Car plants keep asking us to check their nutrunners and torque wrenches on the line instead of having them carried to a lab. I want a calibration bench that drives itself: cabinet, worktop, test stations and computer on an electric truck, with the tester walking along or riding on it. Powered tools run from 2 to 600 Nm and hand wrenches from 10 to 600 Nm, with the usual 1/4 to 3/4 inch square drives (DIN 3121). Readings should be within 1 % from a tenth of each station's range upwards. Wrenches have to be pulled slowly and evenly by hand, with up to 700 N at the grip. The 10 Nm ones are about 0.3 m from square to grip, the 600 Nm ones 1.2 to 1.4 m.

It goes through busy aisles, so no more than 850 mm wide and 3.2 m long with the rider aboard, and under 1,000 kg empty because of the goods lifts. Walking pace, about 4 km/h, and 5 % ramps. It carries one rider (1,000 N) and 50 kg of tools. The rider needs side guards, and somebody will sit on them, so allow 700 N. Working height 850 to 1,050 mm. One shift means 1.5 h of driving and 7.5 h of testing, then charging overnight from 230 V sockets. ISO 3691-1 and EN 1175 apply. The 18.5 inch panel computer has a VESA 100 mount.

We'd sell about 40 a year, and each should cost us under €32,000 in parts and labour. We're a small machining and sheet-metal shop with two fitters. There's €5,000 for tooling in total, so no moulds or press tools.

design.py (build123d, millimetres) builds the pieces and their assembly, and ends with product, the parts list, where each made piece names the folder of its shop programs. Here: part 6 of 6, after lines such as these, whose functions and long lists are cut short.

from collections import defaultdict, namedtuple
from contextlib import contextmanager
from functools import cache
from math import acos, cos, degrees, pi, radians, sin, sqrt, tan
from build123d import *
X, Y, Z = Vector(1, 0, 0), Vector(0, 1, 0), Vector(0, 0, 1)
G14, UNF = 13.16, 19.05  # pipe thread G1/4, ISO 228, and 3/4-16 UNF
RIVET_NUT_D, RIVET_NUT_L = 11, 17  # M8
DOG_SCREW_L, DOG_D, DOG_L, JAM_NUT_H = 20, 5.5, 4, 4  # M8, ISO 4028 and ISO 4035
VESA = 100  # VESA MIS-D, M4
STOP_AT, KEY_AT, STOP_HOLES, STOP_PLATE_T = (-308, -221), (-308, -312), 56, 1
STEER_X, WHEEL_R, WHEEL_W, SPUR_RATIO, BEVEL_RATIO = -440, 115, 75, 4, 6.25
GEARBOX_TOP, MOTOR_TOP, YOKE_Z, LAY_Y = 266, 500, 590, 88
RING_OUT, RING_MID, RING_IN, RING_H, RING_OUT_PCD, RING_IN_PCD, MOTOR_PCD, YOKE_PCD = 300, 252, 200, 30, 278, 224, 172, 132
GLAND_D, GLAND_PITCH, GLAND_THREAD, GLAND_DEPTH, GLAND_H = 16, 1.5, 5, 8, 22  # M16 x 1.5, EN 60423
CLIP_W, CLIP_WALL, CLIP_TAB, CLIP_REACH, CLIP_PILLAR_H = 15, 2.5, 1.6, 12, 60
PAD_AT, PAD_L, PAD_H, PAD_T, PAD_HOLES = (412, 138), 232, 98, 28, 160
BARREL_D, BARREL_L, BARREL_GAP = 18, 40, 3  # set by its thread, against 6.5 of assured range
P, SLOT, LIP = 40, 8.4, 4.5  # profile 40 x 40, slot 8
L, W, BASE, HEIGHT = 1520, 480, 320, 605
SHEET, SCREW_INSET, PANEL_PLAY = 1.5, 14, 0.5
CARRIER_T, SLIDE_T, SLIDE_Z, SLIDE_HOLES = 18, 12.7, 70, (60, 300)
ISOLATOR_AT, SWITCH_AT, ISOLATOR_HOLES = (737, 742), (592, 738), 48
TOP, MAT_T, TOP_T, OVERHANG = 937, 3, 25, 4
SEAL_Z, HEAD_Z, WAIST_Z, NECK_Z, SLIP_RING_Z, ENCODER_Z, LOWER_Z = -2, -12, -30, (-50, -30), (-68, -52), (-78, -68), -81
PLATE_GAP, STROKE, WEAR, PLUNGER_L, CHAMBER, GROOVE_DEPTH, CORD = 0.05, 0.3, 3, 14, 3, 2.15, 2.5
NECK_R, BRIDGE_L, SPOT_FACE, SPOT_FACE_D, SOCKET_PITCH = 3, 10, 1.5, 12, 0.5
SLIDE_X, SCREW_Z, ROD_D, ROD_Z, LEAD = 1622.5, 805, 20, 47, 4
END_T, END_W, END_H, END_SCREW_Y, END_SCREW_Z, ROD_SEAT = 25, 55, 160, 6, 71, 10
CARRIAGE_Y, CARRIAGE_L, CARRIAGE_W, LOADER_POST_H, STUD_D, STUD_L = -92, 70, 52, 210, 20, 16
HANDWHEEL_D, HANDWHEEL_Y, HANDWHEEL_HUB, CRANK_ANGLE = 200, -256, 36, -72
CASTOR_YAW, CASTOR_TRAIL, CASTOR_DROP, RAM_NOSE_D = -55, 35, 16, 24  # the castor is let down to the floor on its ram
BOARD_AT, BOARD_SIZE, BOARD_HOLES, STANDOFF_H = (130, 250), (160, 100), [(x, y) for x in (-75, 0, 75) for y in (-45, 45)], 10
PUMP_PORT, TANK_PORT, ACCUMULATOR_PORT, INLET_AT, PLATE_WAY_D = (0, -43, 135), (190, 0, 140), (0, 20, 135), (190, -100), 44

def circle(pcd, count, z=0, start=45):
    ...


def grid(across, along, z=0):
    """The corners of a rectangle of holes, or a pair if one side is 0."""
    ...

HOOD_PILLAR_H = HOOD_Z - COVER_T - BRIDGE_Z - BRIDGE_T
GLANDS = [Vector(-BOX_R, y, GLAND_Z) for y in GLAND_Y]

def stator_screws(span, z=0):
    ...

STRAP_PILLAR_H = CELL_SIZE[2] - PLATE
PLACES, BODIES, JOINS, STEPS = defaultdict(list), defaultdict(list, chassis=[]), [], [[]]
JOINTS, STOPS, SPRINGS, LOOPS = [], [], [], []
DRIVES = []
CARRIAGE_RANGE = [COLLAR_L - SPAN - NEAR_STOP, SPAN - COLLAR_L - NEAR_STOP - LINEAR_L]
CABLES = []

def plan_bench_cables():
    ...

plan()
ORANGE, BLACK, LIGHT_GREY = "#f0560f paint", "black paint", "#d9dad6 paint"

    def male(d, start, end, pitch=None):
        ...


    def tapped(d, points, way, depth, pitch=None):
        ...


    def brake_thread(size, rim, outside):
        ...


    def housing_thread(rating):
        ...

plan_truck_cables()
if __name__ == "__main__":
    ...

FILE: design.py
    plan_bench_cables()

    product = {
        "name": "Self-propelled torque tool calibration bench",
        "yearly": 40,
        "pieces": {  # stainless 420 and the 42CrMo4 of the pistons are bought quenched and tempered, with a yield of 600 MPa or more
            "Housing": {"folder": "housing", "material": "mild steel S235", "finish": ORANGE},
            "Battery floor": {"folder": "battery_floor", "material": "mild steel S235", "finish": ORANGE},
            "Bay web": {"folder": "bay_web", "material": "mild steel S235", "finish": ORANGE},
            "Bulkhead": {"folder": "bulkhead", "material": "mild steel S235", "finish": ORANGE},
            "Drive plate": {"folder": "drive_plate", "material": "mild steel S235", "finish": ORANGE},
            "Castor leg": {"folder": "castor_leg", "material": "mild steel S235", "finish": ORANGE},
            "Skirt rib": {"folder": "skirt_rib", "material": "mild steel S235", "finish": ORANGE},
            "Skirt": {"folder": "skirt", "material": "mild steel S235", "finish": ORANGE},
            "Bridge": {"folder": "bridge", "material": "mild steel S235", "finish": ORANGE},
            "Steering stop": {"folder": "steering_stop", "material": "mild steel S235", "finish": ORANGE},
            "Guard post": {"folder": "guard_post", "material": "mild steel S235", "finish": BLACK},
            "Platform lug": {"folder": "platform_lug", "material": "mild steel S235", "finish": ORANGE},
            "Spring anchor": {"folder": "spring_anchor", "material": "mild steel S235", "finish": BLACK},
            "Deck rail": {"folder": "deck_rail", "material": "mild steel S235", "finish": ORANGE},
            "Cross member": {"folder": "cross_member", "material": "mild steel S235", "finish": ORANGE},
            "Deck end": {"folder": "deck_end", "material": "mild steel S235", "finish": ORANGE},
            "Wheel cheek": {"folder": "wheel_cheek", "material": "mild steel S235", "finish": ORANGE},
            "Gusset": {"folder": "gusset", "material": "mild steel S235", "finish": ORANGE},
            "Deck filler": {"folder": "deck_filler", "material": "steel DC01", "finish": ORANGE},
            "Load wheel core": {"bought": "load wheel 180 x 80, polyurethane on cast iron, 600 kg", "finish": "dark grey paint", "material": "cast iron", "grams": 4200},
            "Load tyre": {"bought": "load wheel 180 x 80, polyurethane on cast iron, 600 kg", "finish": "#d9782d plastic", "material": "polyurethane", "grams": 1000},
            "Wheel spacer": {"folder": "wheel_spacer", "material": "mild steel S235", "finish": "zinc steel"},
            "Axle spacer": {"folder": "axle_spacer", "material": "mild steel S235", "finish": "zinc steel"},
            "Wheel axle": {"folder": "wheel_axle", "material": "steel C45", "finish": ORANGE},
            "Castor spring": {"folder": "castor_spring", "material": "spring steel", "finish": "steel"},
            "Castor ram": {"folder": "castor_ram", "material": "steel C45", "finish": "zinc steel"},
            "Steady castor stem": {"bought": "swivel castor 100 x 40, 300 kg, stem M16", "finish": "zinc steel", "material": "steel", "grams": 220, "threads": [male(16, (0, 0, 0), (0, 0, 20))]},
            "Steady castor fork": {"bought": "swivel castor 100 x 40, 300 kg, stem M16", "finish": "zinc steel", "material": "steel", "grams": 560},
            "Steady castor wheel": {"bought": "swivel castor 100 x 40, 300 kg, stem M16", "finish": "black plastic", "material": "polyurethane", "grams": 450},
            "Gearbox case": {"bought": "drive gearbox 25:1, spur and bevel reducer, oil filled", "finish": "dark grey paint", "material": "cast iron", "grams": 13000, "threads": tapped(8, circle(RING_IN_PCD, 6, GEARBOX_TOP, 0) + circle(MOTOR_PCD, 4, GEARBOX_TOP), -Z, 9)},
            "Gearbox pinion": {"bought": "drive gearbox 25:1, spur and bevel reducer, oil filled", "finish": "steel", "material": "steel", "grams": 170},
            "Gearbox layshaft": {"bought": "drive gearbox 25:1, spur and bevel reducer, oil filled", "finish": "steel", "material": "steel", "grams": 1900},
            "Gearbox output": {"bought": "drive gearbox 25:1, spur and bevel reducer, oil filled", "finish": "steel", "material": "steel", "grams": 3500, "threads": tapped(10, circle(84, 5, -4), Z, 15.8)},
            "Drive wheel": {"bought": "drive wheel 230 x 75, polyurethane on steel", "finish": "#d9782d plastic", "material": "polyurethane", "grams": 7000},
            "Slewing ring inner": {"bought": "slewing ring ball bearing 200 x 300 x 30", "finish": "steel", "material": "steel", "grams": 4100},
            "Slewing ring outer": {"bought": "slewing ring ball bearing 200 x 300 x 30", "finish": "steel", "material": "steel", "grams": 4700, "threads": tapped(10, circle(RING_OUT_PCD, 6, RING_H, 30), -Z, RING_H)},
            "Motor stator": {"bought": "AC traction motor 24 V 1.2 kW 2400 rpm with sensor bearing", "finish": "aluminium", "material": "steel", "grams": 11000, "threads": tapped(8, circle(YOKE_PCD, 4, MOTOR_TOP), -Z, 22) + tapped(5, circle(90, 3, MOTOR_TOP, 0), -Z, 14) + tapped(GLAND_D, GLANDS, X, GLAND_DEPTH, GLAND_PITCH)},
            "Motor rotor": {"bought": "AC traction motor 24 V 1.2 kW 2400 rpm with sensor bearing", "finish": "steel", "material": "steel", "grams": 5500},
            "Brake rotor": {"bought": "spring-applied disc brake 24 V 25 W 16 Nm", "finish": "dark grey plastic", "material": "steel", "grams": 200},
            "Motor brake": {"bought": "spring-applied disc brake 24 V 25 W 16 Nm", "finish": "zinc steel", "material": "steel", "grams": 2000},
            "Yoke spacer": {"folder": "yoke_spacer", "material": "mild steel S235", "finish": "zinc steel"},
            "Yoke plate": {"folder": "yoke_plate", "material": "mild steel S235", "finish": BLACK},
            "Yoke hub": {"folder": "yoke_hub", "material": "mild steel S235", "finish": BLACK},
            "Cable bush": {"bought": "push-in cable bush 28 x 12", "finish": "black plastic", "material": "PA6", "grams": 2},
            "Phase cable clip": {"bought": "rubber-lined P-clip for M6, 22 x 15", "finish": "zinc steel", "material": "steel", "grams": 16},
            "Control cable clip": {"bought": "rubber-lined P-clip for M6, 12 x 15", "finish": "zinc steel", "material": "steel", "grams": 10},
            "Clip screw, thread lock": {"bought": "ISO4762 M6x12", "finish": "blackened steel"},
            "Yoke pillar": {"bought": "hexagon spacer M6 x 60, male and female", "finish": "zinc steel", "material": "steel", "grams": 65, "threads": [male(6, (0, 0, 0), (0, 0, -10))] + tapped(6, [(0, 0, CLIP_PILLAR_H)], -Z, 16)},
            "Motor gland": {"bought": "cable gland M16x1.5 with strain relief, for 8 to 10.5 mm", "finish": "nickel steel", "material": "brass", "grams": 20, "threads": [male(GLAND_D, (0, 0, 0), (0, 0, -GLAND_THREAD), GLAND_PITCH)]},

            "Flange bearing": {"bought": "flange bearing unit UCFL208", "finish": "dark grey paint", "material": "cast iron", "grams": 1300},
            "Bearing insert": {"bought": "flange bearing unit UCFL208", "finish": "steel", "material": "steel", "grams": 350},
            "Traction controller": {"bought": "AC motor controller 24 V 180 A with key, interlock and inhibit inputs and brake, contactor and horn outputs", "finish": "black plastic", "material": "aluminium", "grams": 1700},
            "Main contactor": {"bought": "main contactor 24 V 125 A", "finish": "black plastic", "material": "PA6", "grams": 450},
            "Control fuse": {"bought": "fuse 10 A in holder", "finish": "black plastic", "material": "PA6", "grams": 60},
            "Main fuse": {"bought": "battery pole clamp with fuse 125 A", "finish": "#d0202a plastic", "material": "PA6", "grams": 90},
            "Traction charger": {"bought": "battery charger 230 V to 24 V 20 A with drive-inhibit contact", "finish": "aluminium", "material": "aluminium", "grams": 2400},
            "Horn": {"bought": "electronic horn 24 V 1 A", "finish": "black plastic", "material": "PA6", "grams": 180},
            "Bulkhead grommet": {"bought": "cable grommet 50 x 5", "finish": "black rubber", "material": "rubber EPDM", "grams": 6},
            "Earth screw": {"bought": "earthing screw M5 x 6 with captive toothed washer and ring lug", "finish": "brass", "material": "brass", "grams": 4, "threads": [male(5, (0, 0, 0), (0, 0, -6))]},
            "Dash": {"folder": "dash", "material": "steel DC01", "finish": ORANGE},
            "Clinch nut M5": {"bought": "CLINCH M5"},
            "Stop switch": {"bought": "emergency disconnect switch 125 A with mushroom button", "finish": "black plastic", "material": "PA6", "grams": 380, "threads": tapped(5, grid(0, STOP_HOLES), -Z, 12)},
            "Stop plate": {"bought": "legend plate 44 x 84 for an emergency disconnect switch", "finish": "black plastic", "material": "ABS", "grams": 4},
            "Stop button": {"bought": "emergency disconnect switch 125 A with mushroom button", "finish": "#d0202a plastic", "material": "PA6", "grams": 50},
            "Truck key switch": {"bought": "key switch 22 mm 24 V 10 A with key", "finish": "black plastic", "material": "zinc", "grams": 80, "threads": [male(22, (0, 0, 0), (0, 0, -16))]},
            "Panel nut M22": {"bought": "panel nut M22x1.5", "finish": "black plastic", "material": "PA6", "grams": 3, "threads": tapped(22, [(0, 0, 0)], Z, 4)},
            "Battery gauge": {"bought": "battery gauge 24 V", "finish": "black plastic", "material": "ABS", "grams": 50, "threads": [male(22, (0, 0, 0), (0, 0, -16))]},
            "Charging inlet": {"bought": "earthed panel inlet 230 V with fuse 6.3 A and cap", "finish": "black plastic", "material": "PA6", "grams": 35, "threads": [male(22, (0, 0, 0), (0, 0, -16))]},
            "Traction battery": {"bought": "valve-regulated lead gel traction battery 24 V 160 Ah", "finish": "black plastic", "material": "lead", "grams": 150000},
            "Battery plug": {"bought": "two-pole battery connector 175 A, both halves", "finish": "#d0202a plastic", "material": "PC", "grams": 300},
            "Charger fuse": {"bought": "strip fuse 30 A in holder", "finish": "black plastic", "material": "PA6", "grams": 80},
            "Lid": {"folder": "lid", "material": "steel DC01", "finish": ORANGE},
            "Lid lug": {"folder": "lid_lug", "material": "mild steel S235", "finish": ORANGE},
            "Hood pillar": {"bought": "hexagon spacer M6 x 70, male and female", "finish": "zinc steel", "material": "steel", "grams": 76, "threads": [male(6, (0, 0, 0), (0, 0, -10))] + tapped(6, [(0, 0, HOOD_PILLAR_H)], -Z, 16)},
            "Top cover": {"folder": "top_cover", "material": "steel DC01", "finish": ORANGE},
            "Cover rim": {"folder": "cover_rim", "material": "steel DC01", "finish": ORANGE},
            "Wide washer M6": {"bought": "wide washer 6.4 x 24 x 2", "finish": "zinc steel", "material": "steel"},
            "Bracket base": {"folder": "bracket_base", "material": "mild steel S235", "finish": BLACK},
            "Steering shaft": {"folder": "steering_shaft", "material": "mild steel S235", "finish": BLACK},
            "Bracket front": {"folder": "bracket_front", "material": "mild steel S235", "finish": BLACK},
            "Tiller cheek": {"folder": "tiller_cheek", "material": "mild steel S235", "finish": BLACK},
            "Bracket cap": {"folder": "bracket_cap", "material": "mild steel S235", "finish": BLACK},
            "Tiller switch": {"bought": "inductive switch 24 V, sensing 4 mm, flush, side face, with slotted foot", "finish": "black plastic", "material": "PBT", "grams": 20},
            "Spring spacer": {"folder": "spring_spacer", "material": "acetal (POM)", "finish": "white plastic"},
            "Tiller tube": {"folder": "tiller_tube", "material": "mild steel S235", "finish": BLACK},
            "Nut plate": {"folder": "nut_plate", "material": "mild steel S235", "finish": BLACK},
            "Tiller lug": {"folder": "tiller_lug", "material": "mild steel S235", "finish": BLACK},
            "Tiller bush": {"bought": "flanged bronze bush 16 x 20 x 5", "finish": "bronze", "material": "bronze", "grams": 7},
            "Gas spring tube": {"bought": "gas spring 800 N, stroke 40, length 155", "finish": "black paint", "material": "steel", "grams": 100},
            "Gas spring rod": {"bought": "gas spring 800 N, stroke 40, length 155", "finish": "chrome", "material": "steel", "grams": 45},
            "Hardened pin 8x20": {"bought": "hardened dowel pin ISO 8734 8 x 20", "finish": "steel", "material": "steel"},
            "Hardened pin 8x60": {"bought": "hardened dowel pin ISO 8734 8 x 60", "finish": "steel", "material": "steel"},
            "Hardened pin 12x80": {"bought": "hardened dowel pin ISO 8734 12 x 80", "finish": "steel", "material": "steel"},
            "Tiller pin": {"folder": "tiller_pin", "material": "steel C45", "finish": "blackened steel"},
            "Head face": {"bought": "tiller head 24 V with throttle, horn, keys and belly switch", "finish": "#4b4e55 plastic", "material": "PA6-GF30", "grams": 1100},
            "Head grip": {"bought": "tiller head 24 V with throttle, horn, keys and belly switch", "finish": "black plastic", "material": "PA6-GF30", "grams": 900},
            "Belly pad": {"bought": "tiller head 24 V with throttle, horn, keys and belly switch", "finish": "#b5202e plastic", "material": "PA6-GF30", "grams": 60},
            "Horn pad": {"bought": "tiller head 24 V with throttle, horn, keys and belly switch", "finish": "#e8a21a plastic", "material": "PA6-GF30", "grams": 15},
            "Head key": {"bought": "tiller head 24 V with throttle, horn, keys and belly switch", "finish": "#e8a21a plastic", "material": "PA6-GF30", "grams": 3},
            "Throttle": {"bought": "tiller head 24 V with throttle, horn, keys and belly switch", "finish": "#e8a21a plastic", "material": "PA6-GF30", "grams": 120},
            "Guard bush": {"bought": "polymer plain bush 28 x 32 x 20", "finish": "light grey plastic", "material": "acetal (POM)", "grams": 5},
            "Guard spigot": {"folder": "guard_spigot", "material": "structural steel S355", "finish": BLACK},
            "Guard hub": {"folder": "guard_hub", "material": "mild steel S235", "finish": BLACK},
            "Guard plate": {"folder": "guard_plate", "material": "structural steel S355", "finish": BLACK},
            "Hardened pin 10x45": {"bought": "hardened dowel pin ISO 8734 10 x 45", "finish": "steel", "material": "steel"},
            "Guard pad": {"bought": "arm pad 232 x 98, integral foam on a steel insert", "finish": "black plastic", "material": "polyurethane", "grams": 380, "threads": tapped(6, grid(PAD_HOLES, 0), Z, 14)},
            "Stop washer": {"bought": "wide washer 8.4 x 40 x 3", "finish": "zinc steel", "material": "steel"},
            "Platform switch": {"bought": "inductive switch M18x1 x 40, 24 V, sensing 8 mm, flush", "finish": "nickel steel", "material": "brass", "grams": 45, "threads": [male(BARREL_D, (0, 0, 0), (0, 0, -BARREL_L))]},
            "Panel nut M18": {"bought": "panel nut M18x1", "finish": "nickel steel", "material": "brass", "grams": 7, "threads": tapped(BARREL_D, [(0, 0, 0)], Z, 4)},
            "Rear cover": {"folder": "rear_cover", "material": "steel DC01", "finish": ORANGE},
            "Platform": {"folder": "platform", "material": "mild steel S235", "finish": BLACK},
            "Platform rib": {"folder": "platform_rib", "material": "mild steel S235", "finish": BLACK},
            "Switch mat": {"bought": "sealed presence switch mat 400 x 560 x 3, 24 V, closing at 200 N, cut to outline", "finish": "black rubber", "material": "PVC", "grams": 800},
            "Platform mat": {"folder": "platform_mat", "material": "rubber NBR", "finish": "black rubber"},
            "Friction washer": {"bought": "bronze thrust washer 12 x 24 x 1", "finish": "bronze", "material": "bronze", "grams": 3},
            "Disc spring": {"bought": "disc spring washer DIN 2093 A 25, free height 2.05", "finish": "blackened steel", "material": "spring steel", "grams": 4},
            "Platform spring tube": {"bought": "gas spring 250 N, stroke 80, length 235", "finish": "black paint", "material": "steel", "grams": 125},
            "Platform spring rod": {"bought": "gas spring 250 N, stroke 80, length 235", "finish": "chrome", "material": "steel", "grams": 60},
            "Rivet nut": {"bought": "knurled countersunk rivet nut M8", "finish": "zinc steel", "material": "steel", "grams": 5, "threads": tapped(8, [(0, 0, -8)], -Z, RIVET_NUT_L - 8)},
            "Mounting strip": {"folder": "mounting_strip", "material": "mild steel S235", "finish": ORANGE},
            "Long rail": {"folder": "long_rail", "material": "aluminium 6063-T6", "finish": "aluminium"},
            "Middle post": {"folder": "middle_post", "material": "aluminium 6063-T6", "finish": "aluminium"},
            "Drawer rail": {"folder": "drawer_rail", "material": "aluminium 6063-T6", "finish": "aluminium"},
            "Door rail": {"folder": "door_rail", "material": "aluminium 6063-T6", "finish": "aluminium"},
            "Floor rail": {"folder": "floor_rail", "material": "aluminium 6063-T6", "finish": "aluminium"},
            "Corner post": {"folder": "corner_post", "material": "aluminium 6063-T6", "finish": "aluminium"},
            "End rail": {"folder": "end_rail", "material": "aluminium 6063-T6", "finish": "aluminium"},
            "Panel block": {"bought": "panel mounting clip for slot 8, with M5 nut", "finish": "black plastic", "material": "PA6-GF30", "grams": 12, "threads": tapped(5, [(0, 0, 0)], -Z, 14)},
            "Truck end panel": {"folder": "truck_end_panel", "material": "steel DC01", "finish": ORANGE},
            "Panel grommet": {"bought": "cable grommet 16 x 1.5", "finish": "black rubber", "material": "rubber EPDM", "grams": 1},
            "Floor plate": {"folder": "floor_plate", "material": "mild steel S235", "finish": "zinc steel"},
            "Bar guide": {"folder": "bar_guide", "material": "aluminium 6061-T6", "finish": "aluminium"},
            "Lower bar bush": {"bought": "self-lubricating bronze bush 32 x 36 x 50", "finish": "bronze", "material": "bronze", "grams": 85},
            "Bar bush": {"bought": "self-lubricating bronze bush 30 x 36 x 50", "finish": "bronze", "material": "bronze", "grams": 120},
            "Hammer nut": {"bought": "hammer nut M6 for slot 8", "finish": "zinc steel", "material": "steel", "grams": 4, "threads": tapped(6, [(0, 0, -LIP)], -Z, 5)},
            "Long strip": {"folder": "long_strip", "material": "TPE", "finish": "black plastic"},
            "Post strip": {"folder": "post_strip", "material": "TPE", "finish": "black plastic"},
            "Hinge post strip": {"folder": "hinge_post_strip", "material": "TPE", "finish": "black plastic"},
            "Buffer post strip": {"folder": "buffer_post_strip", "material": "TPE", "finish": "black plastic"},
            "Middle strip": {"folder": "middle_strip", "material": "TPE", "finish": "black plastic"},
            "Latch post strip": {"folder": "latch_post_strip", "material": "TPE", "finish": "black plastic"},
            "Drawer rail strip": {"folder": "drawer_rail_strip", "material": "TPE", "finish": "black plastic"},
            "Door rail strip": {"folder": "door_rail_strip", "material": "TPE", "finish": "black plastic"},
            "End strip": {"folder": "end_strip", "material": "TPE", "finish": "black plastic"},
            "Clamp rail strip": {"folder": "clamp_rail_strip", "material": "TPE", "finish": "black plastic"},
            "Drawer surround": {"folder": "drawer_surround", "material": "steel DC01", "finish": ORANGE},
            "Slide carrier": {"folder": "slide_carrier", "material": "aluminium 6061-T6", "finish": "aluminium"},
            "Slide outer": {"bought": "ball-bearing drawer slide 350 with stops and hold-in detent", "finish": "zinc steel", "material": "steel", "grams": 230, "threads": tapped(4, [(0, y, 0) for y in SLIDE_HOLES], X, 4)},
            "Slide inner": {"bought": "ball-bearing drawer slide 350 with stops and hold-in detent", "finish": "zinc steel", "material": "steel", "grams": 140, "threads": tapped(4, [(SLIDE_T, y + 20, 0) for y in SLIDE_HOLES], -X, 8.5)},
            "Drawer tray": {"folder": "drawer_tray", "material": "steel DC01", "finish": ORANGE},
            "Drawer front": {"folder": "drawer_front", "material": "steel DC01", "finish": ORANGE},
            "Drawer back": {"folder": "drawer_back", "material": "steel DC01", "finish": ORANGE},
            "Drawer pull": {"bought": "recessed clip-in pull 114 x 50", "finish": "black plastic", "material": "ABS", "grams": 30},
            "Cam lock": {"bought": "quarter-turn cam lock M19 with detent", "finish": "chrome", "material": "zinc", "grams": 30, "threads": [male(19, (0, 0, 0), (0, 0, -14))]},
            "Panel nut M19": {"bought": "panel nut M19x1", "finish": "zinc steel", "material": "steel", "grams": 7, "threads": tapped(19, [(0, 0, 0)], Z, 4)},
            "Lock cam": {"bought": "quarter-turn cam lock M19 with detent", "finish": "chrome", "material": "steel", "grams": 18},
            "Power unit": {"bought": "hydraulic power unit 24 V 500 W 100 bar with 2 l tank, filter, check, relief and normally open dump valves and pressure switch", "finish": "dark grey paint", "material": "steel", "grams": 11000, "threads": tapped(G14, [ACCUMULATOR_PORT, PUMP_PORT, TANK_PORT], -Z, 12)},
            "Accumulator": {"bought": "diaphragm accumulator 0.5 l 160 bar, with G1/4 adapter", "finish": "black paint", "material": "steel", "grams": 1700, "threads": [male(G14, (0, 0, 0), (0, 0, -10))]},
            "Hose fitting": {"bought": "hose fitting G1/4 with bonded seal", "finish": "zinc steel", "material": "steel", "grams": 35, "threads": [male(G14, (0, 0, 0), (0, 0, -10))]},
            "Valve block": {"folder": "valve_block", "material": "aluminium 6061-T6", "finish": "aluminium"},
            "Proportional valve": {"bought": "proportional pressure-reducing and relieving cartridge valve SAE-08 24 V 0.8 A, 1 outlet, 2 inlet, 3 tank", "finish": "black plastic", "material": "steel", "grams": 420, "threads": [male(UNF, (0, 0, 0), (0, 0, -11))]},
            "Selector valve": {"bought": "3/2 solenoid spool cartridge valve SAE-08 24 V 0.6 A, 2 to 3 at rest, 1 to 2 energised", "finish": "black plastic", "material": "steel", "grams": 300, "threads": [male(UNF, (0, 0, 0), (0, 0, -11))]},
            "Hose elbow": {"bought": "swivel hose elbow G1/4 with bonded seal", "finish": "zinc steel", "material": "steel", "grams": 45, "threads": [male(G14, (0, 0, 0), (0, 0, -10))]},
            "Port plug": {"bought": "hexagon port plug G1/4 with seal", "finish": "zinc steel", "material": "steel", "grams": 28, "threads": [male(G14, (0, 0, 0), (0, 0, -10))]},
            "Pressure sensor": {"bought": "pressure transducer 160 bar 24 V, G1/4", "finish": "stainless steel", "material": "stainless steel", "grams": 70, "threads": [male(G14, (0, 0, 0), (0, 0, -10))]},
            "Board plate": {"folder": "board_plate", "material": "steel DC01", "finish": "zinc steel"},
            "Clinch nut M4": {"bought": "CLINCH M4"},
            "Plate grommet": {"bought": "cable grommet 44 x 3", "finish": "black rubber", "material": "rubber EPDM", "grams": 4},
            "Board pillar": {"bought": "hexagon spacer M3 x 10, male and female", "finish": "brass", "material": "brass", "grams": 2, "threads": [male(3, (0, 0, 0), (0, 0, -5))] + tapped(3, [(0, 0, STANDOFF_H)], -Z, 7)},
            "Driver board": {"folder": "driver_board", "material": "FR4", "finish": "green plastic"},
            "DIN rail": {"bought": "DIN rail 35 x 7.5, 222 long", "finish": "zinc steel", "material": "steel", "grams": 75},
            "Short DIN rail": {"bought": "DIN rail 35 x 7.5, 66 long", "finish": "zinc steel", "material": "steel", "grams": 22},
            "Breaker": {"bought": "two DC circuit breakers 24 V, 32 A and 10 A, on a common feed, clip-on", "finish": "light grey plastic", "material": "PC", "grams": 240},
            "Pump relay": {"bought": "power relay 24 V 40 A, clip-on", "finish": "light grey plastic", "material": "PC", "grams": 180},
            "Converter": {"bought": "DC converter 24 V to 19 V 100 W, clip-on", "finish": "light grey plastic", "material": "PC", "grams": 380},
            "Bridge amplifier": {"bought": "10-channel bridge amplifier and encoder counter 24 V, with USB hub, analogue and pulse outputs, clip-on", "finish": "light grey plastic", "material": "PC", "grams": 420},
            "Bench charger": {"bought": "battery charger 230 V to 24 V 5 A with drive-inhibit contact", "finish": "aluminium", "material": "aluminium", "grams": 1300},
            "Battery frame": {"folder": "battery_frame", "material": "mild steel S235", "finish": "zinc steel"},
            "Strap pillar": {"bought": "hexagon spacer M6 x 205, male and female", "finish": "zinc steel", "material": "steel", "grams": 230, "threads": [male(6, (0, 0, 0), (0, 0, -12))] + tapped(6, [(0, 0, STRAP_PILLAR_H)], -Z, 16)},
            "Bench battery": {"bought": "sealed lead-acid battery 12 V 55 Ah", "finish": "dark grey plastic", "material": "lead", "grams": 17000},
            "Battery fuse": {"bought": "battery pole clamp with two fuses, 40 A and 10 A", "finish": "#d0202a plastic", "material": "PA6", "grams": 45},
            "Battery strap": {"folder": "battery_strap", "material": "mild steel S235", "finish": "zinc steel"},
            "Top plate": {"folder": "top_plate", "material": "aluminium 6061-T6", "finish": "black paint"},
            "Worktop mat": {"folder": "worktop_mat", "material": "rubber NBR", "finish": "#3b3c40 rubber"},
            "Brake housing 600": {"folder": "brake_housing_600", "material": "stainless steel 303", "finish": "stainless steel", "threads": housing_thread(600)},
            "Large spindle": {"folder": "large_spindle", "material": "alloy steel 42CrMo4", "finish": "steel"},
            "Large sensor rotor": {"bought": "slip ring 34 x 44 x 16, 4 ways, gold tracks", "finish": "brass", "material": "brass", "grams": 45},
            "Large sensor stator": {"bought": "brush block for slip ring 44, 4 ways, gold wire brushes", "finish": "black plastic", "material": "PBT", "grams": 6, "threads": tapped(3, stator_screws(SLIP_RING_Z), -Z, 4.5)},
            "Large encoder rotor": {"bought": "magnetic encoder ring 34 x 44 x 10", "finish": "dark grey plastic", "material": "steel", "grams": 25},
            "Large encoder stator": {"bought": "magnetic read head 5 V for ring 44, 1440 pulses a turn, gap 0.1 to 0.7", "finish": "black plastic", "material": "PBT", "grams": 4, "threads": tapped(3, stator_screws(ENCODER_Z), -Z, 4.5)},
            "Large seal": {"bought": "shaft seal 40 x 62 x 7", "finish": "black rubber", "material": "rubber NBR", "grams": 16},
            "Hub 600": {"folder": "hub_600", "material": "free-cutting steel 11SMnPb30", "finish": "blackened steel"},
            "Large disc carrier": {"folder": "large_disc_carrier", "material": "alloy steel 42CrMo4", "finish": "steel"},
            "Sensor cover": {"folder": "sensor_cover", "material": "stainless steel 304", "finish": "stainless steel"},
            "Large lining": {"bought": "sintered bronze clutch disc 74 x 3.5, inner teeth module 1.5 x 27", "finish": "bronze", "material": "sintered bronze", "grams": 78},
            "Large disc": {"folder": "large_disc", "material": "spring steel", "finish": "steel"},
            "Large piston": {"folder": "large_piston", "material": "alloy steel 42CrMo4", "finish": "steel"},
            "Large piston seal": {"bought": "ORING 35x2.5"},
            "Large release spring": {"folder": "large_release_spring", "material": "spring steel", "finish": "steel"},
            "Large cylinder": {"folder": "large_cylinder", "material": "steel C45", "finish": "blackened steel", "threads": brake_thread("large", 0, False)},
            "Bleed screw": {"bought": "bleed screw M5 with cone seat", "finish": "zinc steel", "material": "steel", "grams": 2, "threads": [male(5, (0, 0, 0), (0, 0, -5))]},
            "Sensor socket": {"bought": "keyed round panel socket M8, 8 poles, thread M8x0.5, with flying leads", "finish": "nickel steel", "material": "brass", "grams": 5, "threads": [male(8, (0, 0, 0), (0, 0, -3.5), SOCKET_PITCH)]},
            "Brake housing 300": {"folder": "brake_housing_300", "material": "stainless steel 303", "finish": "stainless steel", "threads": housing_thread(300)},
            "Spindle 300": {"folder": "spindle_300", "material": "alloy steel 42CrMo4", "finish": "steel"},
            "Hub 300": {"folder": "hub_300", "material": "free-cutting steel 11SMnPb30", "finish": "blackened steel"},
            "Brake housing 50": {"folder": "brake_housing_50", "material": "stainless steel 303", "finish": "stainless steel", "threads": housing_thread(50)},
            "Small spindle": {"folder": "small_spindle", "material": "alloy steel 42CrMo4", "finish": "steel"},
            "Small sensor rotor": {"bought": "slip ring 14 x 20 x 16, 4 ways, gold tracks", "finish": "brass", "material": "brass", "grams": 12},
            "Small sensor stator": {"bought": "brush block for slip ring 20, 4 ways, gold wire brushes", "finish": "black plastic", "material": "PBT", "grams": 3, "threads": tapped(3, stator_screws(SLIP_RING_Z), -Z, 4.5)},
            "Small encoder rotor": {"bought": "magnetic encoder ring 14 x 20 x 10", "finish": "dark grey plastic", "material": "steel", "grams": 6},
            "Small encoder stator": {"bought": "magnetic read head 5 V for ring 20, 1440 pulses a turn, gap 0.1 to 0.7", "finish": "black plastic", "material": "PBT", "grams": 2, "threads": tapped(3, stator_screws(ENCODER_Z), -Z, 4.5)},
            "Small seal": {"bought": "non-contact labyrinth ring 18 x 28 x 7", "finish": "black paint", "material": "aluminium", "grams": 4},
            "Hub 50": {"folder": "hub_50", "material": "free-cutting steel 11SMnPb30", "finish": "blackened steel"},
            "Small disc carrier": {"folder": "small_disc_carrier", "material": "alloy steel 42CrMo4", "finish": "steel"},
            "Wide washer M4": {"bought": "wide washer ISO 7093 4.3 x 12 x 1", "finish": "zinc steel", "material": "steel"},
            "Small lining": {"bought": "sintered bronze clutch disc 33 x 2.5, inner teeth module 0.8 x 22", "finish": "bronze", "material": "sintered bronze", "grams": 11},
            "Small disc": {"folder": "small_disc", "material": "spring steel", "finish": "steel"},
            "Small piston": {"folder": "small_piston", "material": "alloy steel 42CrMo4", "finish": "steel"},
            "Small piston seal": {"bought": "ORING 13x2.5"},
            "Small release spring": {"folder": "small_release_spring", "material": "spring steel", "finish": "steel"},
            "Small cylinder": {"folder": "small_cylinder", "material": "steel C45", "finish": "blackened steel", "threads": brake_thread("small", 0, False)},
            "Brake housing 10": {"folder": "brake_housing_10", "material": "stainless steel 303", "finish": "stainless steel", "threads": housing_thread(10)},
            "Spindle 10": {"folder": "spindle_10", "material": "alloy steel 42CrMo4", "finish": "steel"},
            "Fine seal": {"bought": "non-contact labyrinth ring 17 x 28 x 7", "finish": "black paint", "material": "aluminium", "grams": 4},
            "Hub 10": {"folder": "hub_10", "material": "free-cutting steel 11SMnPb30", "finish": "blackened steel"},
            "Brake housing 2": {"folder": "brake_housing_2", "material": "stainless steel 303", "finish": "stainless steel", "threads": housing_thread(2)},
            "Waisted spindle": {"folder": "waisted_spindle", "material": "alloy steel 42CrMo4", "finish": "steel"},
            "Hub 2": {"folder": "hub_2", "material": "brass C360", "finish": "brass"},
            "Transducer cup 212": {"folder": "transducer_cup_212", "material": "stainless steel 420", "finish": "stainless steel"},
            "Large torsion shaft": {"folder": "large_torsion_shaft", "material": "alloy steel 42CrMo4", "finish": "steel"},
            "Large gauge bridge": {"bought": "half-bridge torsion strain gauge 350 ohm with cover, for shaft 24", "finish": "#b5651d plastic", "material": "polyimide", "grams": 0.5},
            "Gauge bridge 300": {"bought": "half-bridge torsion strain gauge 350 ohm with cover, for shaft 19", "finish": "#b5651d plastic", "material": "polyimide", "grams": 0.5},
            "Gauge bridge 50": {"bought": "half-bridge torsion strain gauge 350 ohm with cover, for shaft 10.5", "finish": "#b5651d plastic", "material": "polyimide", "grams": 0.5},
            "Gauge bridge 10": {"bought": "half-bridge torsion strain gauge 350 ohm with cover, for shaft 6.5", "finish": "#b5651d plastic", "material": "polyimide", "grams": 0.2},
            "Gauge bridge 2": {"bought": "half-bridge torsion strain gauge 350 ohm with cover, for shaft 5", "finish": "#b5651d plastic", "material": "polyimide", "grams": 0.2},
            "Wide washer M8": {"bought": "wide washer 8.4 x 32 x 2", "finish": "zinc steel", "material": "steel"},
            "Transducer cup 150": {"folder": "transducer_cup_150", "material": "stainless steel 420", "finish": "stainless steel"},
            "Torsion shaft 300": {"folder": "torsion_shaft_300", "material": "alloy steel 42CrMo4", "finish": "steel"},
            "Transducer cup 116": {"folder": "transducer_cup_116", "material": "stainless steel 420", "finish": "stainless steel"},
            "Small torsion shaft": {"folder": "small_torsion_shaft", "material": "alloy steel 42CrMo4", "finish": "steel"},
            "Small gauge bridge": {"bought": "half-bridge torsion strain gauge 350 ohm with cover, for shaft 14", "finish": "#b5651d plastic", "material": "polyimide", "grams": 0.5},
            "Wide washer M5": {"bought": "wide washer 5.3 x 20 x 2", "finish": "zinc steel", "material": "steel"},
            "Transducer cup 106": {"folder": "transducer_cup_106", "material": "stainless steel 420", "finish": "stainless steel"},
            "Torsion shaft 50": {"folder": "torsion_shaft_50", "material": "alloy steel 42CrMo4", "finish": "steel"},
            "Torsion shaft 10": {"folder": "torsion_shaft_10", "material": "alloy steel 42CrMo4", "finish": "steel"},
            "Post socket": {"folder": "post_socket", "material": "stainless steel 303", "finish": "stainless steel"},
            "Hatch box": {"bought": "clip-in flip-lid socket box 250 x 120 with brush and friction hinge", "finish": "dark grey paint", "material": "aluminium", "grams": 450},
            "Hatch brush": {"bought": "clip-in flip-lid socket box 250 x 120 with brush and friction hinge", "finish": "black plastic", "material": "aluminium", "grams": 20},
            "Hatch lid": {"bought": "clip-in flip-lid socket box 250 x 120 with brush and friction hinge", "finish": "dark grey paint", "material": "aluminium", "grams": 110},
            "Upper end panel": {"folder": "upper_end_panel", "material": "steel DC01", "finish": ORANGE},
            "Lower end panel": {"folder": "lower_end_panel", "material": "steel DC01", "finish": ORANGE},
            "Buffer": {"bought": "polyurethane buffer 28 x 25", "finish": "#d8cf86 plastic", "material": "polyurethane", "grams": 16},
            "Clamp block": {"folder": "clamp_block", "material": "mild steel S235", "finish": "nickel steel"},
            "Lower beam": {"folder": "lower_beam", "material": "mild steel S235", "finish": "nickel steel"},
            "Loader leg": {"folder": "loader_leg", "material": "mild steel S235", "finish": "nickel steel"},
            "Loader upright": {"folder": "loader_upright", "material": "mild steel S235", "finish": "nickel steel"},
            "Upper beam": {"folder": "upper_beam", "material": "mild steel S235", "finish": "nickel steel"},
            "Draw bar": {"folder": "draw_bar", "material": "hardened shaft steel", "finish": "chrome"},
            "Loader spring": {"folder": "loader_spring", "material": "spring steel", "finish": "steel"},
            "Loader ram": {"folder": "loader_ram", "material": "steel C45", "finish": "zinc steel"},
            "Loader castor stem": {"bought": "swivel castor 125 x 30 with brake, 150 kg, stem M16", "finish": "zinc steel", "material": "steel", "grams": 170, "threads": [male(16, (0, 0, 0), (0, 0, 20))]},
            "Loader castor fork": {"bought": "swivel castor 125 x 30 with brake, 150 kg, stem M16", "finish": "zinc steel", "material": "steel", "grams": 450},
            "Loader castor wheel": {"bought": "swivel castor 125 x 30 with brake, 150 kg, stem M16", "finish": "black plastic", "material": "polyurethane", "grams": 400},
            "Carriage": {"folder": "carriage", "material": "mild steel S235", "finish": "nickel steel", "threads": tapped(STUD_D, [(0, END_H / 2, -CARRIAGE_L / 2)], -Y, STUD_L + 1)},
            "Linear bearing": {"bought": "square-flanged slide bush 20 x 32 x 80, steel with graphite bronze liners", "finish": "steel", "material": "steel", "grams": 340},
            "Lead nut": {"bought": "lead screw Tr20x4 with flanged bronze nut", "finish": "bronze", "material": "bronze", "grams": 220},
            "Lead screw": {"bought": "lead screw Tr20x4 with flanged bronze nut", "finish": "blackened steel", "material": "steel", "grams": 1050, "threads": tapped(5, [(0, 0, HANDWHEEL_HUB - HANDWHEEL_Y - 1)], -Z, 14)},
            "Guide rod": {"folder": "guide_rod", "material": "hardened shaft steel", "finish": "chrome"},
            "Rod collar": {"folder": "rod_collar", "material": "acetal (POM)", "finish": "white plastic"},
            "Bearing 7202 inner": {"bought": "sealed angular contact ball bearing 7202, 15 x 35 x 11", "finish": "steel", "material": "steel", "grams": 18},
            "Bearing 7202 outer": {"bought": "sealed angular contact ball bearing 7202, 15 x 35 x 11", "finish": "steel", "material": "steel", "grams": 27},
            "End plate": {"folder": "end_plate", "material": "mild steel S235", "finish": "nickel steel"},
            "Pull handle": {"bought": "bridge handle 94", "finish": "black plastic", "material": "PA6-GF30", "grams": 45},
            "Key": {"bought": "parallel key DIN 6885 5 x 5 x 20", "finish": "steel", "material": "steel", "grams": 4},
            "Handwheel": {"bought": "three-spoke handwheel 200 with fold-away crank handle, bore 14", "finish": "black plastic", "material": "bakelite", "grams": 620},
            "Crank handle": {"bought": "three-spoke handwheel 200 with fold-away crank handle, bore 14", "finish": "black plastic", "material": "bakelite", "grams": 90},
            "Bar damper": {"bought": "polyurethane damper ring 30 x 44 x 20, 90 Shore A", "finish": "#d8cf86 plastic", "material": "polyurethane", "grams": 20},
            "Wide washer M12": {"bought": "wide washer ISO 7094 13.5 x 44 x 4", "finish": "zinc steel", "material": "steel"},
            "Bar clamp lever": {"bought": "adjustable clamp lever M8 x 63", "finish": "black paint", "material": "zinc", "grams": 110, "threads": [male(8, (0, 0, 63), (0, 0, 0))]},
            "Loader post": {"folder": "loader_post", "material": "stainless steel 420", "finish": "stainless steel", "threads": [male(STUD_D, (0, 0, -3), (0, 0, -STUD_L))]},
            "Arm pin": {"folder": "arm_pin", "material": "stainless steel 420", "finish": "stainless steel"},
            "Lower arm bar": {"folder": "lower_arm_bar", "material": "stainless steel 420", "finish": "stainless steel"},
            "Arm sleeve": {"folder": "arm_sleeve", "material": "acetal (POM)", "finish": "#eef0e2 plastic"},
            "Upper arm bar": {"folder": "upper_arm_bar", "material": "stainless steel 420", "finish": "stainless steel"},
            "Star knob M8": {"bought": "star knob M8 x 14", "finish": "black plastic", "material": "PA6", "grams": 25, "threads": [male(8, (0, 0, 14), (0, 0, 0))]},
            "Star knob M6": {"bought": "star knob M6 x 14", "finish": "black plastic", "material": "PA6", "grams": 12, "threads": [male(6, (0, 0, 14), (0, 0, 0))]},
            "Table post": {"folder": "table_post", "material": "stainless steel 420", "finish": "stainless steel"},
            "Drawer bay panel": {"folder": "drawer_bay_panel", "material": "steel DC01", "finish": ORANGE},
            "Door bay panel": {"folder": "door_bay_panel", "material": "steel DC01", "finish": ORANGE},
            "Kick panel": {"folder": "kick_panel", "material": "steel DC01", "finish": ORANGE},
            "Rear drawer panel": {"folder": "rear_drawer_panel", "material": "steel DC01", "finish": ORANGE},
            "Rear door panel": {"folder": "rear_door_panel", "material": "steel DC01", "finish": ORANGE},
            "Switch panel": {"folder": "switch_panel", "material": "steel DC01", "finish": ORANGE},
            "Isolator body": {"bought": "rotary isolator 32 A, two poles", "finish": "dark grey plastic", "material": "PA6", "grams": 150, "threads": tapped(4, grid(0, ISOLATOR_HOLES, -SHEET), -Z, 14)},
            "Isolator plate": {"bought": "rotary isolator 32 A, two poles", "finish": "#e6c822 plastic", "material": "PC", "grams": 25},
            "Isolator knob": {"bought": "rotary isolator 32 A, two poles", "finish": "#d0202a plastic", "material": "PC", "grams": 25},
            "Legend plate": {"bought": "legend plate holder 22 mm", "finish": "black plastic", "material": "ABS", "grams": 3},
            "Bench key switch": {"bought": "key switch 22 mm 24 V 3 A", "finish": "black plastic", "material": "zinc", "grams": 60, "threads": [male(22, (0, 0, 0), (0, 0, -16))]},
            "Rear middle panel": {"folder": "rear_middle_panel", "material": "steel DC01", "finish": ORANGE},
            "Door stile": {"folder": "door_stile", "material": "aluminium 6063-T6", "finish": "aluminium"},
            "Corner connector": {"bought": "inner corner clamp for slot 8, with set screws", "finish": "zinc", "material": "zinc", "grams": 28},
            "Door frame rail": {"folder": "door_frame_rail", "material": "aluminium 6063-T6", "finish": "aluminium"},
            "Latch stile strip": {"folder": "latch_stile_strip", "material": "TPE", "finish": "black plastic"},
            "Door frame strip": {"folder": "door_frame_strip", "material": "TPE", "finish": "black plastic"},
            "Hinge stile strip": {"folder": "hinge_stile_strip", "material": "TPE", "finish": "black plastic"},
            "Door panel": {"folder": "door_panel", "material": "steel DC01", "finish": ORANGE},
            "Hinge leaf": {"bought": "profile hinge 62 x 48 with 110 degree stop", "finish": "black plastic", "material": "PA6-GF30", "grams": 25},
            "Door leaf": {"bought": "profile hinge 62 x 48 with 110 degree stop", "finish": "black plastic", "material": "PA6-GF30", "grams": 15},
            "Latch keeper": {"bought": "locking ball latch for profiles", "finish": "black plastic", "material": "PA6-GF30", "grams": 50},
            "Door latch": {"bought": "locking ball latch for profiles", "finish": "black plastic", "material": "PA6-GF30", "grams": 90},
            "Latch plug": {"bought": "push-in cover plug 11", "finish": "black plastic", "material": "HDPE", "grams": 0.5},
            "Hinge cap": {"bought": "push-on screw cover for profile hinge 62 x 48", "finish": "black plastic", "material": "PA6", "grams": 4},
            "Nameplate": {"folder": "nameplate", "material": "aluminium 5052-H32", "finish": "aluminium"},
            "Column foot": {"folder": "column_foot", "material": "mild steel S235", "finish": LIGHT_GREY},
            "Column socket": {"folder": "column_socket", "material": "mild steel S235", "finish": LIGHT_GREY},
            "Hardened pin 6x20": {"bought": "hardened dowel pin ISO 8734 6 x 20", "finish": "steel", "material": "steel"},
            "Foot grommet": {"bought": "cable grommet 22 x 12", "finish": "black rubber", "material": "rubber EPDM", "grams": 3},
            "Column ring": {"folder": "column_ring", "material": "acetal (POM)", "finish": "light grey plastic"},
            "Column": {"folder": "column", "material": "mild steel S235", "finish": LIGHT_GREY},
            "Swivel lug": {"folder": "swivel_lug", "material": "mild steel S235", "finish": LIGHT_GREY},
            "Tray arm": {"folder": "tray_arm", "material": "mild steel S235", "finish": LIGHT_GREY},
            "Keyboard tray": {"folder": "keyboard_tray", "material": "steel DC01", "finish": LIGHT_GREY},
            "Tray stop": {"folder": "tray_stop", "material": "steel DC01", "finish": LIGHT_GREY},
            "Screen plate": {"folder": "screen_plate", "material": "mild steel S235", "finish": LIGHT_GREY},
            "Column cap": {"folder": "column_cap", "material": "steel DC01", "finish": LIGHT_GREY},
            "Column grommet": {"bought": "cable grommet 20 x 7", "finish": "black rubber", "material": "rubber EPDM", "grams": 2},
            "Column clamp lever": {"bought": "adjustable clamp lever M8 x 16", "finish": "black paint", "material": "zinc", "grams": 90, "threads": [male(8, (0, 0, 16), (0, 0, 0))]},
            "Computer case": {"bought": "panel computer 18.5 inch 19 V 60 W with two aerials", "finish": "light grey paint", "material": "aluminium", "grams": 4500, "threads": tapped(4, grid(VESA, VESA), Z, 10)},
            "Computer bezel": {"bought": "panel computer 18.5 inch 19 V 60 W with two aerials", "finish": "black plastic", "material": "ABS", "grams": 600},
            "Display gasket": {"bought": "panel computer 18.5 inch 19 V 60 W with two aerials", "finish": "black rubber", "material": "rubber EPDM", "grams": 3},
            "Display": {"bought": "panel computer 18.5 inch 19 V 60 W with two aerials", "finish": "#c9d3ea plastic", "material": "glass", "grams": 900},
            "Screen corner": {"bought": "panel computer 18.5 inch 19 V 60 W with two aerials", "finish": "#2b3a94 plastic", "material": "ABS", "grams": 4},
            "Keyboard": {"bought": "cordless keyboard in its case", "finish": "white plastic", "material": "ABS", "grams": 650},
            "Scanner": {"bought": "cordless barcode scanner in its holster", "finish": "black plastic", "material": "ABS", "grams": 320},
            "Bearing 6002": {"bought": "BEARING 6002"},
            "Bearing 6006 inner": {"bought": "sealed deep groove ball bearing 6006, 30 x 55 x 13", "finish": "steel", "material": "steel", "grams": 42},
            "Bearing 6006 outer": {"bought": "sealed deep groove ball bearing 6006, 30 x 55 x 13", "finish": "steel", "material": "steel", "grams": 78},
            "Bearing 6007 inner": {"bought": "sealed deep groove ball bearing 6007 C3, 35 x 62 x 14", "finish": "steel", "material": "steel", "grams": 55},
            "Bearing 6007 outer": {"bought": "sealed deep groove ball bearing 6007 C3, 35 x 62 x 14", "finish": "steel", "material": "steel", "grams": 100},
            "Bearing 6204 inner": {"bought": "BEARING 6204"},
            "Bearing 6204 outer": {"bought": "BEARING 6204"},
            "Bearing 6205": {"bought": "BEARING 6205"},
            "Bearing 6901 inner": {"bought": "BEARING 6901"},
            "Bearing 6901 outer": {"bought": "BEARING 6901"},
            "Bearing 6902 inner": {"bought": "shielded deep groove ball bearing 6902 C3, 15 x 28 x 7", "finish": "steel", "material": "steel", "grams": 6},
            "Bearing 6902 outer": {"bought": "shielded deep groove ball bearing 6902 C3, 15 x 28 x 7", "finish": "steel", "material": "steel", "grams": 10},
            "Button screw M3x6": {"bought": "ISO7380 M3x6", "finish": "stainless steel"},
            "Button screw M4x12": {"bought": "ISO7380 M4x12", "finish": "stainless steel"},
            "Button screw M4x8": {"bought": "ISO7380 M4x8", "finish": "stainless steel"},
            "Button screw M5x10": {"bought": "ISO7380 M5x10", "finish": "stainless steel"},
            "Button screw M5x12": {"bought": "ISO7380 M5x12", "finish": "stainless steel"},
            "Button screw M6x10": {"bought": "ISO7380 M6x10", "finish": "stainless steel"},
            "Button screw M6x16": {"bought": "ISO7380 M6x16", "finish": "stainless steel"},
            "Button screw M6x20": {"bought": "ISO7380 M6x20", "finish": "stainless steel"},
            "Button screw M8x16": {"bought": "ISO7380 M8x16", "finish": "stainless steel"},
            "Button screw M8x20": {"bought": "ISO7380 M8x20", "finish": "stainless steel"},
            "Button screw M8x25": {"bought": "ISO7380 M8x25", "finish": "stainless steel"},
            "Button screw M8x55": {"bought": "ISO7380 M8x55", "finish": "stainless steel"},
            "Cap screw M10x25": {"bought": "ISO4762 M10x25", "finish": "blackened steel"},
            "Cap screw M10x35": {"bought": "ISO4762 M10x35", "finish": "blackened steel"},
            "Cap screw M12x20": {"bought": "ISO4762 M12x20", "finish": "blackened steel"},
            "Cap screw M12x30": {"bought": "ISO4762 M12x30", "finish": "blackened steel"},
            "Cap screw M12x40": {"bought": "ISO4762 M12x40", "finish": "blackened steel"},
            "Cap screw M12x70": {"bought": "ISO4762 M12x70", "finish": "blackened steel"},
            "Cap screw M4x12": {"bought": "ISO4762 M4x12", "finish": "blackened steel"},

            "Cap screw M4x16": {"bought": "ISO4762 M4x16", "finish": "blackened steel"},
            "Cap screw M5x12": {"bought": "ISO4762 M5x12", "finish": "blackened steel"},
            "Cap screw M5x20": {"bought": "ISO4762 M5x20", "finish": "blackened steel"},
            "Cap screw M5x55": {"bought": "ISO4762 M5x55", "finish": "blackened steel"},
            "Cap screw M6x12": {"bought": "ISO4762 M6x12", "finish": "blackened steel"},
            "Cap screw M6x16": {"bought": "ISO4762 M6x16", "finish": "blackened steel"},
            "Cap screw M6x20": {"bought": "ISO4762 M6x20", "finish": "blackened steel"},
            "Cap screw M6x25": {"bought": "ISO4762 M6x25", "finish": "blackened steel"},
            "Cap screw M6x80": {"bought": "ISO4762 M6x80", "finish": "blackened steel"},
            "Cap screw M8x12": {"bought": "ISO4762 M8x12", "finish": "blackened steel"},
            "Cap screw M8x120": {"bought": "ISO4762 M8x120", "finish": "blackened steel"},
            "Cap screw M8x16": {"bought": "ISO4762 M8x16", "finish": "blackened steel"},
            "Cap screw M8x20": {"bought": "ISO4762 M8x20", "finish": "blackened steel"},
            "Cap screw M8x30": {"bought": "ISO4762 M8x30", "finish": "blackened steel"},
            "Cap screw M8x70": {"bought": "ISO4762 M8x70", "finish": "blackened steel"},
            "Lock nut M12": {"bought": "ISO7040 M12"},
            "Lock nut M16": {"bought": "ISO7040 M16"},
            "Lock nut M8": {"bought": "ISO7040 M8"},
            "Dog screw M8x20": {"bought": "set screw with dog point ISO 4028 M8 x 20, 45H", "finish": "zinc steel", "material": "steel", "grams": 6, "threads": [male(8, (0, 0, DOG_SCREW_L), (0, 0, DOG_L))]},
            "Jam nut M8": {"bought": "ISO4035 M8"},
            "Set screw M6x5": {"bought": "ISO4026 M6x5", "finish": "stainless steel"},
            "Sunk screw M3x10": {"bought": "ISO10642 M3x10", "finish": "stainless steel"},
            "Sunk screw M4x12": {"bought": "ISO10642 M4x12", "finish": "stainless steel"},
            "Sunk screw M5x16": {"bought": "ISO10642 M5x16", "finish": "stainless steel"},
            "Sunk screw M6x16": {"bought": "ISO10642 M6x16", "finish": "stainless steel"},
            "Sunk screw M8x25": {"bought": "ISO10642 M8x25", "finish": "stainless steel"},
            "Washer M12": {"bought": "ISO7089 M12"},
            "Washer M16": {"bought": "ISO7089 M16"},
            "Washer M8": {"bought": "ISO7089 M8", "finish": "blackened steel"},
        },
        "bodies": BODIES,
        "joins": JOINS,
        "joints": JOINTS,
        "stops": STOPS,
        "springs": SPRINGS,
        "loops": LOOPS,
        "couples": [  # the bought gearbox's teeth are left out
            {"follows": "layshaft", "drive": "drive wheel", "ratio": BEVEL_RATIO, "between": ["Gearbox layshaft-1", "Gearbox output-1"], "unit": True},
            {"follows": "motor rotor", "drive": "layshaft", "ratio": -SPUR_RATIO, "between": ["Gearbox pinion-1", "Gearbox layshaft-1"], "unit": True},
            {"follows": "carriage", "drive": "handwheel", "ratio": LEAD / 360, "between": ["Lead nut-1", "Lead screw-1"], "unit": True},
        ],
        # Traction: 1.2 kW at 2400 rpm is 4.8 Nm; through 25:1 at 92 % that is 110 Nm and 96 rpm, or 4.2 km/h.
        "drives": [{"joint": "drive wheel", "by": ["Motor stator-1", "Motor rotor-1"], "rated": 110, "peak": 300, "speed": 576, "brake": True}, *DRIVES],
        "rolls": {"along": X, "wheels": [["drive wheel", "Drive wheel-1"], ["near wheel", "Load tyre-1"], ["far wheel", "Load tyre-2"], ["near castor wheel", "Steady castor wheel-1"], ["far castor wheel", "Steady castor wheel-2"]], "driven_by": "drive wheel"},
        "tools": [{"on": "Top plate-1", "at": (L / 2, 0, TOP), "payload_kg": 50}],
        "carries": [{"on": ["Platform mat-1"], "newtons": 1000}, {"on": ["Worktop mat-1"], "newtons": 500}],
        "cables": CABLES,
        "order": STEPS[0],
        "show": [
            {"move": {"tiller": 35, "throttle": 25, "loader castor": -CASTOR_YAW}, "seconds": 0.7},
            {"move": {"drive wheel": -300}, "seconds": 1.3},
            {"move": {"steering": 50, "throttle": 0}, "seconds": 0.6},
            {"move": {"steering": 0, "tiller": 0}, "seconds": 0.6},
            {"move": {"draw-out": 400, "table arm.slide": 150, "column": 35, "spindle 600": 360, "spindle 300": 360, "spindle 50": 720}, "seconds": 1.3},
            {"move": {"piston 600": STROKE, "handwheel": 18000}, "seconds": 2, "steady": True},
        ],
        "spec": {
            "grams": 750000,
            "volts": 24,
            "mates": [["Screen plate-1", "VESA 100"]],
            "work": [{"drive": "handwheel", "by": "hand", "out": "carriage", "travel": CARRIAGE_RANGE[1] - CARRIAGE_RANGE[0], "newtons": 700}],
        },
    }
